**Background**
People who cook with whole olives and cherries need to take the stones out one by one and keep the fruit whole. A knife spoils the flesh and is slow. We want a hand-held olive pitter that also does cherries, for home kitchens. The user loads a fruit, squeezes, lets the stone drop and tips the fruit out. Between uses the tool lies in a drawer.

**Goals**
- Pit fruit from 15 to 28 mm across, with stones up to 10 mm, leaving one clean hole.
- Pushing a stone out takes up to 80 N. The hand should need no more than 75 N.
- Open again by itself, whichever way up it is held.
- Last 50,000 strokes.
- Survive a 200 N squeeze on a jammed stone without bending permanently.
- Lock shut for storage, with no loose part to lose.

**Constraints**
- 100,000 tools a year.
- Locked, it fits in a space 210 x 50 x 35 mm.
- Mass no more than 100 g.
- It is used with one hand and rests on nothing.
- It meets acid juice and brine, and is washed by hand.
- Everything that touches fruit must be fit for food contact under European standards.
- Processes, materials and suppliers are open.

# The design

**What the fruit and the hand ask for**

The largest fruit sets the stroke and the smallest sets the bottom of its holder. The punch must start clear of a 28 mm cherry and end at the far side of the holder, so that the stone is right outside. That is a travel of nearly 50 mm.

There are two load cases: 80 N at the punch in normal pitting, and a 200 N grip on a jammed stone.

**Crossed levers rather than a plunger**

A straight plunger in a barrel gives a perfectly straight hole, but the thumb must supply the full 80 N plus the return spring. That is over the 75 N limit.

Two levers hinged at one end would gain more force. The hand must then sit beyond the fruit, at about 120 mm from the hinge. With a 45° swing it travels 2 x 120 x sin 22.7° = 93 mm. Crossed arms, like pliers, put the hand on the other side of the pivot. At 90 mm it travels 69 mm, so I choose these.

The punch works 60 mm from the pivot. At 75 mm, a hand also 75 mm from the pivot would have no advantage and would need over 80 N. At 45 mm the same stroke would take a 60° swing and spread the handles further. At 60 mm, a 45.4° swing gives 47.5 mm of arc.

**A cup that centres, and a punch bent to its own path**

The cup is 24 mm long and 27.8 mm across outside. Inside it tapers from 25.4 mm at the mouth to 14.4 mm near the bottom, so a 15 mm olive still seats. The 11.5 mm exit passes a 10 mm stone, and the ledge round it holds the flesh back.

A 28 mm cherry rests on the lip, with its stone about 2 mm outside the punch's arc. The lip is thinned to 1.2 mm to let large fruit sink in as far as possible.

A straight 31 mm punch would stray at least 2 mm from its own path and tear the hole wider. This one is an arc of 60 mm radius about the pivot, so the shank follows the tip. It is 5.8 mm thick. A square hollow 5.4 mm wide in its end leaves four teeth, which cut the skin and catch a stone up to 2.7 mm off centre.

At 80 N the stress where the shank meets its flare is 80 x 6.7 / 19.2 + 80 / 26.4 = 31 MPa. At a 200 N grip, which puts 300 N on the punch, it is about 116 MPa. Wet glass-filled nylon would be at its limit there, so the arms are metal.

**Two cast arms on one parting plane**

At 100,000 a year, die casting makes cup, lever, handle and spring housing in one piece. Pressed steel arms would need a separate cup and punch, and two joints in the load path.

Both arms are aluminium AlSi10MnMg, which fills thin walls and holds at most 0.05 % copper. The more usual A380 holds 3 to 4 %, far over the 0.6 % that EN 601 allows, and its yield of about 160 MPa is below the 170 MPa that I estimate for a 200 N squeeze. As cast, AlSi10MnMg yields lower still. The arms are therefore cast under vacuum, so that they don't blister in the furnace, then solution-treated, quenched and aged (T6) to a specified yield of at least 210 MPa. The bores and the seat for the screw's head are machined after that, with the arm located by its cup or punch, so that warping in the quench doesn't put them out of line. Each plate is 5.5 mm thick and lies on its own side of the middle plane. Cup, punch and grips are centred on that plane, so hand and fruit load both arms in one plane. The punch jaw deepens to 8.3 mm behind.

Casting asks for draft on the walls and a cup that widens toward its mouth, so that one slide can leave it. A smaller slide forms the toothed tip. Each arm has a shallow flat where its gate is trimmed.

**A pivot that needs no setting**

The punch arm is reamed to 6 mm and turns on the screw's 5.92 mm shoulder. In pitting the mean pressure is about 140 / (6 x 7.1) = 3.3 MPa. The nut clamps the cup arm against the shoulder's end, so no thread acts as a bearing.

The shoulder is 7.3 mm long and the punch arm 7.1 mm thick at the head's seat, which leaves 0.2 mm of play however hard the nut is tightened. Both lengths are machined. The screw is stainless 304, cold headed, with a rolled thread and a ground shoulder. The M4 nylon-insert nut is bought.

**A spring out of the way of the fingers**

A bow spring between the handles, 40 mm from the pivot, would have to follow 31 mm of travel inside the grip. A torsion spring round the pivot stays clear of the hand. Each arm has a pocket 13.2 mm across and 4.7 mm deep for half the coil, and a slot for one leg.

The spring is stainless 301 wire, 1.4 mm thick, coiled and stress-relieved. It gives 3.8 N mm a degree: 3.8 x 15 = 57 N mm when open and 3.8 x 60.4 = 230 N mm when shut. Squeezing winds it tighter.

**Stops and lock**

The feet of the handles meet at the end of the stroke. The punch tip is then 0.7 mm past the exit face and 0.3 mm off the cup's axis. Two low dogs on the cup arm meet the edges of the punch arm when the tool is open.

For storage, a ring of 1.1 mm stainless 301 wire hangs in an eye at one foot and drops over a hook at the other. The spring holds it taut with 217 / 102 = 2.1 N. A catch 20 mm from the pivot would carry 11 N, and its play would show five times larger at the handle ends. The ring is close-wound, with overlapping ends, and cannot fall out of its eye. A squeeze of about 4 mm at the handle ends frees it.

**Order of assembly**

1. Lay the punch arm inner face up, with the screw through it from below.
2. Drop the spring over the hub, with its lower leg in the slot.
3. Lower the cup arm at 57° open, and turn it back 15° until its dogs drop past the punch arm's edges. This preloads the spring.
4. Tighten the nut to 0.8 N m.
5. Wind the ring through its eye.

**Check against the brief**

- **Fruit size:** not shown for the largest stones. The open tip clears a seated 28 mm cherry by 3.5 mm, and a 10 mm stone has 1.5 mm to spare in the exit. That is 0.75 mm a side, but this cherry's stone starts about 2 mm off the arc. If the teeth don't centre it in trials, the exit must widen. How clean the hole is must be tested.
- **Hand force:** not yet shown, even with the hand toward the handle ends. The spring adds 230 N mm and friction about 90, so a hand centred 90 mm from the pivot needs (80 x 60 + 320) / 90 = 57 N, and 68 N at 75 mm. Closer in than about 68 mm it passes 75 N. A hand 80 mm wide that reaches the handle ends is centred at about 69 mm and needs 5120 / 69 = 74 N, so it has little to spare. The friction must be measured, and the handles lengthened if it is higher.
- **Opens by itself:** not shown when empty, to be tested with fruit. The least torque is 57 N mm, of which the coil's play may take 15, and an arm's weight needs about 6. Legs bent 10° off on the slack side take 38 more and leave only 4 for that weight, which is too little, so their angle must be held closer. There is no stripper, so fruit that clings is pulled off by the other hand; if trials show this, one must be added.
- **50,000 strokes:** to be tested. The spring's peak stress is 1.11 x 32 x 230 / (π x 1.4³) = 950 MPa. Legs bent 10° off on the tight side would shorten its life.
- **200 N squeeze:** met for the arms by my own estimate except at the punch arm's bore, and still to be tested. I estimate 140 MPa along the handles and local peaks of 170 MPa in the punch arm, against a yield of at least 210: 140 / 210 = 67 % and 170 / 210 = 81 %. The inner edge of its bore, where the wall is 1.2 mm, is higher still and should bed in slightly. That is a permanent set, so it stays open: the coil and its pocket must grow to make room for a thicker wall, and the test must also show that it does not crack. The screw, which then carries 200 + 300 = 500 N, is still to be worked out.
- **Lock:** met; the ring stays on the tool.
- **Locked size:** met, at 185 x 45 x 28 mm in 210 x 50 x 35.
- **Mass:** met, at 82 g of 100.
- **Food contact:** met for copper, with at most 0.05 % in the arms against the 0.6 % that EN 601 allows. How much aluminium acid juice and brine take up from the bare metal must be tested before sale. So must corrosion, as brine can pit aluminium where it touches the stainless screw and spring. If either fails, the arms need a food-safe coating, which isn't in the model.
- **Volume:** the processes suit 100,000 a year. Cost is not worked out.

Three points remain, the first and last still open. The open handles span 94 mm at 72 mm from the pivot and about 102 mm at 86 mm, which is wide for a small hand. Small hands must try it, and the swing must shrink if they can't span it. With tolerances, the pivot's play runs from 0.11 to 0.29 mm; I keep it loose because a tight joint would stop the spring. The spring's chamber is not sealed, so it must be rinsed well, through a 0.2 mm gap; if juice stays inside, it needs drain holes.

design.py (build123d, millimetres) builds the pieces and their assembly, and ends with product, the parts list, where each made piece names the folder of its shop programs. Its other words: bodies: what moves as one, the first standing still; joints: a tree, each at 0 in the pose drawn; after: joints that move first; holds_by: the pair that keeps a setting, or hand, or load; flexible: thin and springy; stops: copies that meet at the end of a range; springs: their two ends; order: each copy with the way it comes from, and how far; show: about six seconds of the product at work; stands: false if it is held, hung or bolted down; slack: loose by nature, but captive; in_place: wound, tied or threaded where it sits; yearly: how many are made in a year; spec: the ratings, loads, sizes and flows of such a product; turn: leaves its place by turning.

FILE: design.py
"""Pliers-style cherry and olive pitter, locked shut by its ring."""
from functools import cache
from math import atan, cos, degrees, radians, tan

from build123d import *


# Each arm is drawn about its pivot: jaw toward +y, handle toward -y, inner face on z = 0.
# Plate: its two long edges are the same on both arms, up to the neck or jaw
PLATE_T = 5.5
PLATE_DRAFT, EDGE_R = 4, 0.6
BACK_EDGE = [(-13.3, 31.5), (-11.8, 17.5), (-9.4, 1.5), (-2.7, -14.2), (1.9, -23.8), (9.1, -41), (13.9, -55), (17.8, -73)]
FRONT_EDGE = [(20.8, -73), (19, -48), (15.1, -24), (13, -15), (8.8, 0), (5.2, 9.5), (0.5, 23.5), (-3.1, 34)]
NECK_BACK, NECK_FRONT = [(-13.9, 48)], [(-3.9, 39), (-3.4, 50)]
JAW_BACK, JAW_FRONT = [(-15.6, 58.5), (-14.5, 48)], [(-6.8, 45.5), (-7.9, 51), (-7.7, 54), (-8.6, 59.4)]
JAW_SWELL = [(12, PLATE_T), (45.5, 8.3), (60, 3.2)]  # (y, z): the narrow jaw deepens behind, to bear a jammed stone
LAND = [(-7.6, -3), (-6.8, -6.6), (-0.4, -20.4), (3, -24), (3, -14), (-2, -9)]  # a raised flat on the cup arm's back edge
# (direction, distance from the pivot) of a flat, 0.2 deep, where the gate is trimmed off: on the cup arm's grip, on the punch arm's jaw
CUP_GATE, PUNCH_GATE = (11, 10.9), (186.5, 9.6)

# Grip and foot: oval sections (x, y, heading, thickness, breadth)
FOOT_X, FOOT_Y = 3.2, -109.3
SHUT_ANGLE = round(2 * degrees(atan(FOOT_X / -FOOT_Y)), 2)  # closing stop: the ends of the feet meet flat
GRIP = [(10.8, -17, 16, 4, 10), (13, -25, 15, 4.3, 11.3), (15.4, -34.5, 13, 4.7, 11.9), (17.4, -45, 9, 5.3, 12),
        (18.9, -58, 4, 5.9, 12), (19.5, -72, 0, 6, 12), (18.7, -86, -5, 5.9, 12), (17.4, -96, -9, 5.8, 12),
        (16.2, -102, -15, 5.9, 11.8), (15.1, -105.6, -29, 6, 11.5), (13.5, -107.9, -52, 5.6, 11), (11.2, -109, -76, 4.5, 9.8),
        (8.3, FOOT_Y, -88, 3.7, 7.8), (5.5, FOOT_Y, -90, 3.1, 5.6), (3.9, FOOT_Y, -89, 2.4, 3.9),
        (FOOT_X, FOOT_Y, SHUT_ANGLE / 2 - 90, 1.5, 2.4)]
GRIP_BLEND_R = 1
SHOULDER_AT, SHOULDER_TURN, SHOULDER_CUT = (11.3, -19), 14, 8

# Pivot boss: two steps, and a sunk seat, which is cast for the nut and spot-faced for the screw's head
HUB_D, HUB_H, HUB_DRAFT, HUB_BLEND_R = 17.4, 6.8, 3, 0.6
STEP_D, STEP_H, STEP_LEAN, STEP_R = 13, 7.6, 0.25, 0.3
SEAT_D, SEAT_H = 11, 7.1
# The punch arm is reamed for the screw's shoulder, and the cup arm is drilled for its shank
BEARING_D, BORE_D, BORE_CHAMFER = 6, 4.1, 0.2
# The punch arm's seat is spot-faced to SEAT_H +-0.07 from its inner face, and the screw's shoulder is ground to SHOULDER_L +-0.02
AXIAL_PLAY = 0.2  # between the inner faces: the shoulder is so much longer than the punch arm is thick

# Torsion spring of 3.8 N mm a degree, and its pocket in each arm, which the other arm covers at every angle
SPRING_WIRE, SPRING_D, SPRING_PITCH, SPRING_TURNS, SPRING_LEG = 1.4, 10.7, 1.6, 4.85, 4.5
SPRING_PRELOAD = 15  # degrees left when the tool is open
ARBOR_D, POCKET_D, POCKET_DEPTH, POCKET_DRAFT, POCKET_R = 8.4, 13.2, 4.7, 4.5, 0.5  # the arbor backs each leg at its root
LEG_ANGLE = (90 - 180 * SPRING_TURNS) % 180  # where a leg leaves the coil, the same in both arms
SLOT_W, SLOT_L, SLOT_AT = 2.4, 5, 3.3

# Opening stop, outside the spring's chamber: two dogs on the cup arm's inner face meet the edges of the punch arm
OPEN_ANGLE = 42
DOGS = [[(9.9, -3.9), (7.5, -5.5), (8.4, -10.5), (11.2, -9.8)], [(-9.8, 4), (-7.4, 5.4), (-7.8, 10.4), (-10.6, 10)]]
DOG_H, DOG_DRAFT, DOG_R = 2.2, 3, 0.4

# Cup
MOUTH_AT, CUP_TILT = (-1.7, 60.3), 15
CUP_L, MOUTH_D, BELLY_D, BASE_D, EXIT_D = 24, 27.8, 25, 17, 11.5
RIM_R, NECK_BLEND_R = 0.7, 2
CROWN = 0.3  # the end faces of cup and punch boss are slightly conical, for draft
CUP_WALL, FRUIT_SEAT_D, FRUIT_SEAT_H, EXIT_LAND, EXIT_DRAFT = 2, 14.4, 2.5, 0.8, 8
LIP = 1.2  # the wall thins to the mouth, so that a large cherry sinks in toward the punch's path
CUP_RIB_AT, CUP_RIB_L, CUP_RIB_D = (-8.8, 33), 14.5, 8.5  # behind the neck

# Punch: an arc about the pivot, so that the shank follows the tip through the fruit
PUNCH_R, PUNCH_D, PUNCH_FLARE = 60, 5.8, 2.2
BOSS_ANGLE, BOSS_L, BOSS_D, BOSS_END_D, BOSS_R = 7.5, 8.5, 11.5, 8.5, 0.4
JAW_RIB_AT, JAW_RIB_L, JAW_RIB_D, RIB_BULGE = (-11.2, 42.5), 14, 6.8, 0.4
PUNCH_ARC = 29.5
# A square hollow cast in the tip leaves four bevelled teeth, which cut the skin and centre the stone
DISH_W, DISH_DEPTH, DISH_LEAN = 5.4, 2.4, 40

# Lock: lug and eye on the punch arm, hook on the cup arm
EYE_AT, EYE_D = (8.8, -102.3), 2.5
LUG = [(16.5, -99.5), (6, -99.5), (6, FOOT_Y), (14, FOOT_Y)]
LUG_T, LUG_R, LUG_EDGE_R, LUG_BLEND_R = 2.4, 2.8, 0.5, 1.2
HOOK = [(6.6, FOOT_Y), (6.6, -103.7), (9.6, -104.4), (10, -101.5), (3.8, -100.4), (3.8, FOOT_Y)]
HOOK_T, HOOK_R, HOOK_EDGE_R = 3, 1.2, 1
RING_WIRE, RING_D, RING_PITCH, RING_TURNS = 1.1, 15.7, 1.2, 1.4
RING_SLANT, RING_LEAN, RING_SHIFT = -12, 4, 0.56  # as the spring pulls it taut between eye and hook
RELEASE_ANGLE, RING_UP = 2.1, 70  # the squeeze that frees the ring, and a swing that takes it clear of the hook

# Stainless nylon-insert nut ISO 10511 M4
THREAD_D, THREAD_PITCH = 4, 0.7
NUT_AF, NUT_HEX_H, NUT_H, NUT_COLLAR_D, NUT_INSERT_D, NUT_CHAMFER, NUT_TURN = 7, 3.2, 5, 6.6, 5.2, 0.4, -10

# Pivot screw: the punch arm turns on its shoulder, and the nut clamps the cup arm against the shoulder's end
SHANK_L, SCREW_CHAMFER = SEAT_H + NUT_H + 2 * THREAD_PITCH, 0.5
SHOULDER_D, SHOULDER_L, THREAD_L, SCREW_R = BEARING_D - 0.08, SEAT_H + AXIAL_PLAY, 8.5, 0.2
HEAD_D, HEAD_H, HEAD_RIM_H, SOCKET_AF, SOCKET_DEPTH = 10, 2.8, 1.4, 3, 2

PITTING_FORCE, HAND_FORCE, HARD_GRIP = 80, 60, 200  # N: at the punch, by hand to pit a fruit, and the hardest squeeze

MOUTH = Pos(MOUTH_AT) * Rot(Z=CUP_TILT)  # x points out of the cup
BOSS = Rot(Z=BOSS_ANGLE) * Pos(0, PUNCH_R)  # x points along the punch
TIP = Rot(Z=BOSS_ANGLE - PUNCH_ARC) * Pos(0, PUNCH_R)
SPRING_H = SPRING_TURNS * SPRING_PITCH
LEG_WALL = (SPRING_D + SPRING_WIRE) / 2 + (SPRING_H - AXIAL_PLAY) / 2 * tan(radians(POCKET_DRAFT))  # the leg bears on it


def seams(builder):
    """Where the last feature meets the piece, above the inner face."""
    return builder.edges(Select.NEW).filter_by(lambda edge: edge.center().Z > 0.1)


def gate_flat(direction, distance):
    return Plane.YZ.rotated((0, 0, direction)).offset(distance)


def make_plate(back, front, swell):
    """The flat part of an arm; back and front end its two edges at the jaw, and swell shapes its outer face there."""
    height = 2 * PLATE_T if swell else PLATE_T
    with BuildPart() as plate:
        for z in (0, height):
            inset = z * tan(radians(PLATE_DRAFT))
            with BuildSketch(Plane.XY.offset(z)):
                with BuildLine():
                    a = Spline([(x + inset, y) for x, y in back + BACK_EDGE])
                    b = Spline([(x - inset, y) for x, y in FRONT_EDGE + front])
                    Line(a @ 1, b @ 0)
                    Line(b @ 1, a @ 0)
                make_face()
        loft(ruled=True)
        if swell:
            with BuildSketch(Plane.YZ):
                with BuildLine():
                    face = Spline(swell, tangents=[(1, 0), (1, -0.6)])
                    Polyline(face @ 1, (swell[-1][0], 2 * height), (FOOT_Y, 2 * height), (FOOT_Y, PLATE_T), face @ 0)
                make_face()
            extrude(amount=PUNCH_R, both=True, mode=Mode.SUBTRACT)
        fillet(plate.edges().filter_by(lambda edge: edge.center().Z > 1 and edge.length > HUB_D), EDGE_R)
    return plate.part


@cache
def make_grip():
    """The oval rim of a handle, from its sloping shoulder round to the tip of its foot."""
    with BuildPart() as grip:
        for x, y, heading, thickness, breadth in GRIP:
            with BuildSketch(Plane((x, y), x_dir=(0, 0, 1), z_dir=Vector(0, -1).rotate(Axis.Z, heading))):
                Ellipse(breadth / 2, thickness / 2)
        loft()
        cut = SHOULDER_CUT
        with BuildSketch(Plane(Pos(SHOULDER_AT) * Rot(Z=SHOULDER_TURN) * Plane.YZ.location)):
            Polygon((0, 0), (-cut, -cut), (cut, -cut), (cut, cut), (-cut, cut), align=None)
        extrude(amount=cut, both=True, mode=Mode.SUBTRACT)
    return grip.part


@cache
def make_pocket():
    """A slot for one leg of the spring, and room for half its coil round an arbor."""
    lean = POCKET_DEPTH * tan(radians(POCKET_DRAFT))
    with BuildPart() as pocket:
        with BuildSketch(Plane.XY.rotated((0, 0, LEG_ANGLE))):
            with Locations((LEG_WALL - SLOT_W / 2, -SLOT_AT)):
                RectangleRounded(SLOT_W, SLOT_L, 2 * POCKET_R)
        extrude(amount=POCKET_DEPTH, taper=POCKET_DRAFT)
        fillet(pocket.edges().group_by(Axis.Z)[-1], POCKET_R)
        with BuildSketch(Plane.XZ) as groove:
            Polygon((ARBOR_D / 2, 0), (POCKET_D / 2, 0), (POCKET_D / 2 - lean, POCKET_DEPTH), (ARBOR_D / 2 + lean, POCKET_DEPTH), align=None)
            fillet(groove.vertices().group_by(Axis.Y)[-1], POCKET_R)
        revolve(axis=Axis.Z)
    return pocket.part


def make_lever(back, front, swell=None, cast_seat=True):
    """What both arms share: plate, grip, stepped pivot boss and spring pocket."""
    top = [(SEAT_D / 2 + STEP_LEAN, STEP_H), (SEAT_D / 2, SEAT_H), (0, SEAT_H)] if cast_seat else [(0, STEP_H)]
    with BuildPart() as lever:
        add(make_plate(back, front, swell))
        add(make_grip())
        fillet(lever.edges(Select.NEW).filter_by(lambda edge: edge.center().Z < 0.1).sort_by(SortBy.LENGTH)[-1], GRIP_BLEND_R)
        with BuildSketch(Plane.XZ) as hub:
            Polygon((0, 0), (HUB_D / 2, 0), (HUB_D / 2 - HUB_H * tan(radians(HUB_DRAFT)), HUB_H), (STEP_D / 2 + STEP_LEAN, HUB_H),
                    (STEP_D / 2, STEP_H), *top, align=None)
            fillet([v for v in hub.vertices() if v.X > 0 and v.Y > 0], STEP_R)
        revolve(axis=Axis.Z)
        fillet(seams(lever), HUB_BLEND_R)
        add(make_pocket(), mode=Mode.SUBTRACT)
    return lever.part


def make_rib(at, length, width):
    """A pointed half-round rib on the inner face, from its point toward the jaw's end."""
    with BuildPart() as rib:
        with BuildSketch(Plane(Pos(at))):
            with BuildLine():
                side = SagittaArc((0, 0), (width / 2, length), -RIB_BULGE)
                Polyline(side @ 1, (0, length), (0, 0))
            make_face()
        revolve(axis=Axis((*at, 0), (0, 1, 0)), revolution_arc=180)
    return rib.part


def make_dog(corners):
    """A low block on the inner face; its first side lies along the punch arm's edge when the tool is open."""
    with BuildPart() as dog:
        with BuildSketch() as outline:
            Polygon(*corners, align=None)
            fillet(outline.vertices(), DOG_R)
        extrude(amount=DOG_H, dir=(0, 0, -1))
        draft(dog.faces().sort_by(Axis.Z)[1:-1], Plane.XY, -DOG_DRAFT)
    return dog.part


@cache
def make_cup_hollow():
    """The inside of the cup: a taper that centres the fruit, and a bevelled seat round the exit."""
    land_r = EXIT_D / 2 + EXIT_LAND * tan(radians(EXIT_DRAFT))
    with BuildPart() as hollow:
        with BuildSketch(Plane(MOUTH)):
            with BuildLine():
                wall = ThreePointArc((0, MOUTH_D / 2 - LIP), (-CUP_L / 2, BELLY_D / 2 - CUP_WALL - CROWN), (FRUIT_SEAT_H - CUP_L, FRUIT_SEAT_D / 2))
                Polyline(wall @ 1, (EXIT_LAND - CUP_L, land_r), (-CUP_L, EXIT_D / 2), (-CUP_L, 0), (0, 0), wall @ 0)
            make_face()
        revolve(axis=Axis.X.located(MOUTH))
    return hollow.part


def make_hook():
    with BuildPart() as hook:
        with BuildSketch() as outline:
            Polygon(*HOOK, align=None)
            fillet(outline.vertices().sort_by(Axis.Y)[2:], HOOK_R)
        extrude(amount=HOOK_T / 2)
        draft(hook.faces().sort_by(Axis.Z)[1:-1], Plane.XY, PLATE_DRAFT)
        fillet(hook.edges().group_by(Axis.Z)[-1].sort_by(Axis.Y)[1:], HOOK_EDGE_R)
        mirror(about=Plane.XY)
    return hook.part


def make_cup_arm(drilled=True):
    with BuildPart() as arm:
        add(make_lever(NECK_BACK, NECK_FRONT))
        with BuildSketch():
            Polygon(*LAND, align=None)
        extrude(amount=PLATE_T, taper=PLATE_DRAFT)
        with BuildSketch(Plane(MOUTH)) as cup:
            with BuildLine():
                wall = ThreePointArc((-CROWN, MOUTH_D / 2), (-CUP_L / 2, BELLY_D / 2), (CROWN - CUP_L, BASE_D / 2))
                Polyline(wall @ 1, (-CUP_L, EXIT_D / 2), (-CUP_L, 0), (0, 0), (0, MOUTH_D / 2 - LIP), wall @ 0)
            make_face()
            fillet([cup.vertices().sort_by_distance(wall @ end)[0] for end in (0, 1)], RIM_R)
        revolve(axis=Axis.X.located(MOUTH))
        fillet(seams(arm), NECK_BLEND_R)
        add(make_rib(CUP_RIB_AT, CUP_RIB_L, CUP_RIB_D))
        fillet(arm.edges(Select.NEW), NECK_BLEND_R)
        add(make_cup_hollow(), mode=Mode.SUBTRACT)
        add(make_hook())
        add([make_dog(corners) for corners in DOGS])
        split(bisect_by=gate_flat(*CUP_GATE), keep=Keep.BOTTOM)
        if drilled:
            with Locations(Rot(X=180)):
                CounterSinkHole(BORE_D / 2, BORE_D / 2 + BORE_CHAMFER, STEP_H, 90)
    return arm.part


def make_dish():
    """The hollow between the four teeth of the tip."""
    with BuildPart() as dish:
        with BuildSketch(Plane(TIP * Plane.ZY.location)):
            Rectangle(DISH_W, DISH_W)
        extrude(amount=DISH_DEPTH, taper=DISH_LEAN)
    return dish.part


def make_punch():
    """A conical boss and the curved shank, flared at its root and toothed at its tip."""
    with BuildPart() as punch:
        with BuildSketch(Plane(BOSS)) as boss:
            Polygon((0, 0), (0, BOSS_D / 2), (CROWN - BOSS_L, BOSS_END_D / 2), (-BOSS_L, 0), align=None)
            fillet([v for v in boss.vertices() if v.Y > 0], BOSS_R)
        revolve(axis=Axis.X.located(BOSS))
        with BuildSketch(Plane(BOSS * Plane.YZ.location)):
            Circle(PUNCH_D / 2)
        revolve(axis=-Axis.Z, revolution_arc=PUNCH_ARC)
        root = punch.edges().filter_by(GeomType.CIRCLE).filter_by(lambda edge: abs(edge.radius - PUNCH_D / 2) < 0.01).sort_by(Axis.X)[0]
        fillet(root, PUNCH_FLARE)
        add(make_dish(), mode=Mode.SUBTRACT)
    return punch.part


def make_lug():
    with BuildPart() as lug:
        with BuildSketch() as outline:
            Polygon(*LUG, align=None)
            fillet(outline.vertices().sort_by_distance(LUG[1])[0], LUG_R)
        extrude(amount=LUG_T / 2, taper=PLATE_DRAFT)
        fillet(lug.edges().group_by(Axis.Z)[-1], LUG_EDGE_R)
        mirror(about=Plane.XY)
    return lug.part


def make_punch_arm(drilled=True):
    with BuildPart() as arm:
        add(make_lever(JAW_BACK, JAW_FRONT, JAW_SWELL, cast_seat=False))
        add(make_rib(JAW_RIB_AT, JAW_RIB_L, JAW_RIB_D))
        add(make_punch())
        add(make_lug())
        fillet(arm.edges(Select.NEW), LUG_BLEND_R)
        split(bisect_by=gate_flat(*PUNCH_GATE), keep=Keep.BOTTOM)
        if drilled:
            with Locations((0, 0, STEP_H)):
                Hole(SEAT_D / 2, STEP_H - SEAT_H)  # the spot face for the screw's head
            with Locations((0, 0, SEAT_H)):
                CounterSinkHole(BEARING_D / 2, BEARING_D / 2 + BORE_CHAMFER, STEP_H, 90)
            with Locations(EYE_AT):
                Cylinder(EYE_D / 2, 2 * LUG_T, mode=Mode.SUBTRACT)
    return arm.part


def spring_path():
    """A left-hand coil, so that squeezing winds it tighter, with a tangent leg at each end."""
    with BuildLine() as path:
        coil = Helix(SPRING_PITCH, SPRING_H, SPRING_D / 2, center=(0, 0, -SPRING_H / 2), lefthand=True)
        PolarLine(coil @ 0, SPRING_LEG, 90)
        PolarLine(coil @ 1, SPRING_LEG, -90 - 360 * SPRING_TURNS)
    return Wire(path.edges())


def make_spring():
    path = spring_path()
    with BuildPart() as spring:
        with BuildSketch(Plane(path @ 0, z_dir=path % 0)):
            Circle(SPRING_WIRE / 2)
        sweep(path=path, is_frenet=True)
    return spring.part


def make_lock_ring():
    """Its ends overlap, so that it can be wound through the eye and stays there."""
    height = RING_TURNS * RING_PITCH
    with BuildPart() as ring:
        with BuildLine():
            coil = Helix(RING_PITCH, height, RING_D / 2, center=(0, 0, -height / 2))
        with BuildSketch(Plane(coil @ 0, z_dir=coil % 0)):
            Circle(RING_WIRE / 2)
        sweep(is_frenet=True)
    return ring.part


def screw_profile():
    r, end = THREAD_D / 2, -SHOULDER_L - SHANK_L
    with BuildSketch(Plane.XZ) as profile:
        with BuildLine():
            dome = TangentArc((0, HEAD_H), (HEAD_D / 2, HEAD_RIM_H), tangent=(1, 0))
            Polyline(dome @ 1, (HEAD_D / 2, 0), (SHOULDER_D / 2, 0), (SHOULDER_D / 2, -SHOULDER_L), (r, -SHOULDER_L),
                     (r, end + SCREW_CHAMFER), (r - SCREW_CHAMFER, end), (0, end), dome @ 0)
        make_face()
        root = profile.vertices().sort_by_distance((r, -SHOULDER_L))[0]  # the shoulder's end is ground flat out to its edge
        fillet([v for v in profile.vertices() if v.X > 0 and v.Y > -SHOULDER_L / 2] + [root], SCREW_R)
    return profile.sketch.face()


def make_screw():
    with BuildPart() as screw:
        revolve(screw_profile(), Axis.Z)
        with BuildSketch(Plane.XY.offset(HEAD_H)):
            RegularPolygon(SOCKET_AF / 2, 6, major_radius=False)
        extrude(amount=-SOCKET_DEPTH, mode=Mode.SUBTRACT)
    return screw.part


def make_nut():
    r, corner = THREAD_D / 2, NUT_AF / 2 / cos(radians(30))
    with BuildPart() as nut:
        with BuildSketch():
            RegularPolygon(corner, 6)
        extrude(amount=NUT_H)
        with BuildSketch(Plane.XZ) as profile:
            Polygon((r, 0), (NUT_AF / 2, 0), (corner + 0.1, NUT_CHAMFER), (corner + 0.1, NUT_HEX_H - NUT_CHAMFER), (NUT_COLLAR_D / 2, NUT_HEX_H),
                    (NUT_COLLAR_D / 2, NUT_H), (NUT_INSERT_D / 2, NUT_H), (NUT_INSERT_D / 2, NUT_H - NUT_CHAMFER), (r, NUT_H - NUT_CHAMFER), align=None)
            fillet(profile.vertices().sort_by_distance((NUT_COLLAR_D / 2, NUT_H))[0], NUT_CHAMFER)
        revolve(axis=Axis.Z, mode=Mode.INTERSECT)
    return nut.part


POSE = Pos(0, 0, MOUTH_D / 2) * Rot(Z=-2)
FRONT = POSE * Pos(0, 0, AXIAL_PLAY / 2)
BEHIND = POSE * Rot(Y=180) * Pos(0, 0, AXIAL_PLAY / 2)
EYE = POSE * Pos(-EYE_AT[0], EYE_AT[1])
SPRING = POSE * Rot(Z=180 - LEG_ANGLE)
RING = EYE * Rot(Z=RING_SLANT) * Pos(RING_SHIFT + RING_D / 2) * Rot(X=90 + RING_LEAN) * Rot(Z=90 - 180 * RING_TURNS)

if __name__ == "__main__":
    assembly = Compound(children=[
        FRONT * make_cup_arm(),  # Cup arm-1
        BEHIND * make_punch_arm(),  # Punch arm-1
        SPRING * make_spring(),  # Spring-1
        RING * make_lock_ring(),  # Lock ring-1
        BEHIND * Pos(0, 0, SEAT_H) * make_screw(),  # Pivot screw-1
        FRONT * Pos(0, 0, SEAT_H) * Rot(Z=NUT_TURN) * make_nut(),  # Nut-1
    ])

PIVOT, UP = list(POSE.position), [0, 0, 1]
LEG_TIPS = sorted((list((SPRING * Pos(spring_path() @ end)).position) for end in (0, 1)), key=lambda p: p[2])
GRIP_AT = list((BEHIND * Pos(GRIP[6][:2])).position)

product = {
    "name": "Cherry and olive pitter",
    "yearly": 100000,
    "pieces": {
        "Cup arm": {"folder": "cup_arm", "material": "aluminium AlSi10MnMg T6", "finish": "polished aluminium"},
        "Punch arm": {"folder": "punch_arm", "material": "aluminium AlSi10MnMg T6", "finish": "polished aluminium"},
        "Spring": {"folder": "spring", "material": "stainless spring steel 301", "finish": "stainless steel", "flexible": True},
        "Lock ring": {"folder": "lock_ring", "material": "stainless spring steel 301", "finish": "stainless steel"},
        "Pivot screw": {"folder": "pivot_screw", "material": "stainless steel 304", "finish": "stainless steel"},
        "Nut": {"bought": "ISO10511 M4", "material": "stainless steel 304", "finish": "stainless steel"},
    },
    # The spring has a leg in each arm
    "bodies": {"cup arm": ["Cup arm-1", "Pivot screw-1", "Nut-1", "Spring-1"], "punch arm": ["Punch arm-1"], "ring": ["Lock ring-1"]},

    "joints": [
        {"name": "squeeze", "type": "hinge", "on": "cup arm", "moves": "punch arm", "at": PIVOT, "axis": UP,
         "range": [-OPEN_ANGLE, SHUT_ANGLE], "after": {"unhook": RING_UP}, "holds_by": ["Lock ring-1", "Cup arm-1"]},
        {"name": "unhook", "type": "hinge", "on": "punch arm", "moves": "ring", "at": list(EYE.position), "axis": UP,
         "after": {"squeeze": RELEASE_ANGLE}, "slack": True},
    ],
    "stops": [
        {"joint": "squeeze", "at": -OPEN_ANGLE, "between": ["Punch arm-1", "Cup arm-1"]},  # the dogs
        {"joint": "squeeze", "at": SHUT_ANGLE, "between": ["Punch arm-1", "Cup arm-1"]},  # the feet
    ],
    "springs": [{"copy": "Spring-1", "from": ["punch arm", LEG_TIPS[0]], "to": ["cup arm", LEG_TIPS[1]]}],

    "order": [
        {"put": ["Punch arm-1"]},
        {"put": ["Pivot screw-1"], "from": [0, 0, -1], "travel": SHOULDER_L + SHANK_L + 5},  # a nest holds its head and the arm
        {"put": ["Spring-1"], "from": UP, "travel": 20},
        # The cup arm slides down the screw onto the spring's free leg, SPRING_PRELOAD beyond the opening stop, and is turned back
        {"put": ["Cup arm-1"], "turn": {"at": PIVOT, "axis": UP, "angle": OPEN_ANGLE - 2}, "from": UP, "travel": 30},
        {"put": ["Nut-1"], "from": UP, "travel": 10},  # tightened to 0.8 N m
        {"put": ["Lock ring-1"], "in_place": "wound"},
    ],
    "show": [
        {"move": {"squeeze": RELEASE_ANGLE}, "seconds": 0.5},
        {"move": {"unhook": RING_UP}, "seconds": 0.6},
        {"move": {"squeeze": -OPEN_ANGLE}, "seconds": 1},
        {"move": {"squeeze": SHUT_ANGLE}, "seconds": 1},
        {"move": {"squeeze": -OPEN_ANGLE}, "seconds": 0.8},
        {"move": {"squeeze": RELEASE_ANGLE}, "seconds": 1},
        {"move": {"unhook": 0}, "seconds": 0.6},
        {"move": {"squeeze": 0}, "seconds": 0.5},
    ],
    "stands": False,  # it is held in the hand
    "spec": {
        "size": [45, 185, MOUTH_D],
        "grams": 82,
        # The punch is part of the driven arm, so its force is given as a moment about the pivot
        "work": [{"drive": "squeeze", "by": "hand", "out": "squeeze", "travel": OPEN_ANGLE + SHUT_ANGLE, "newtons": PITTING_FORCE * PUNCH_R}],
        # The hand bears on the grips; the ring only holds the spring shut, with about 2 N
        "loads": [{"joint": "squeeze", "newtons": HAND_FORCE}, {"on": "Punch arm-1", "newtons": HARD_GRIP, "way": [1, 0, 0], "at": GRIP_AT}],
    },
}
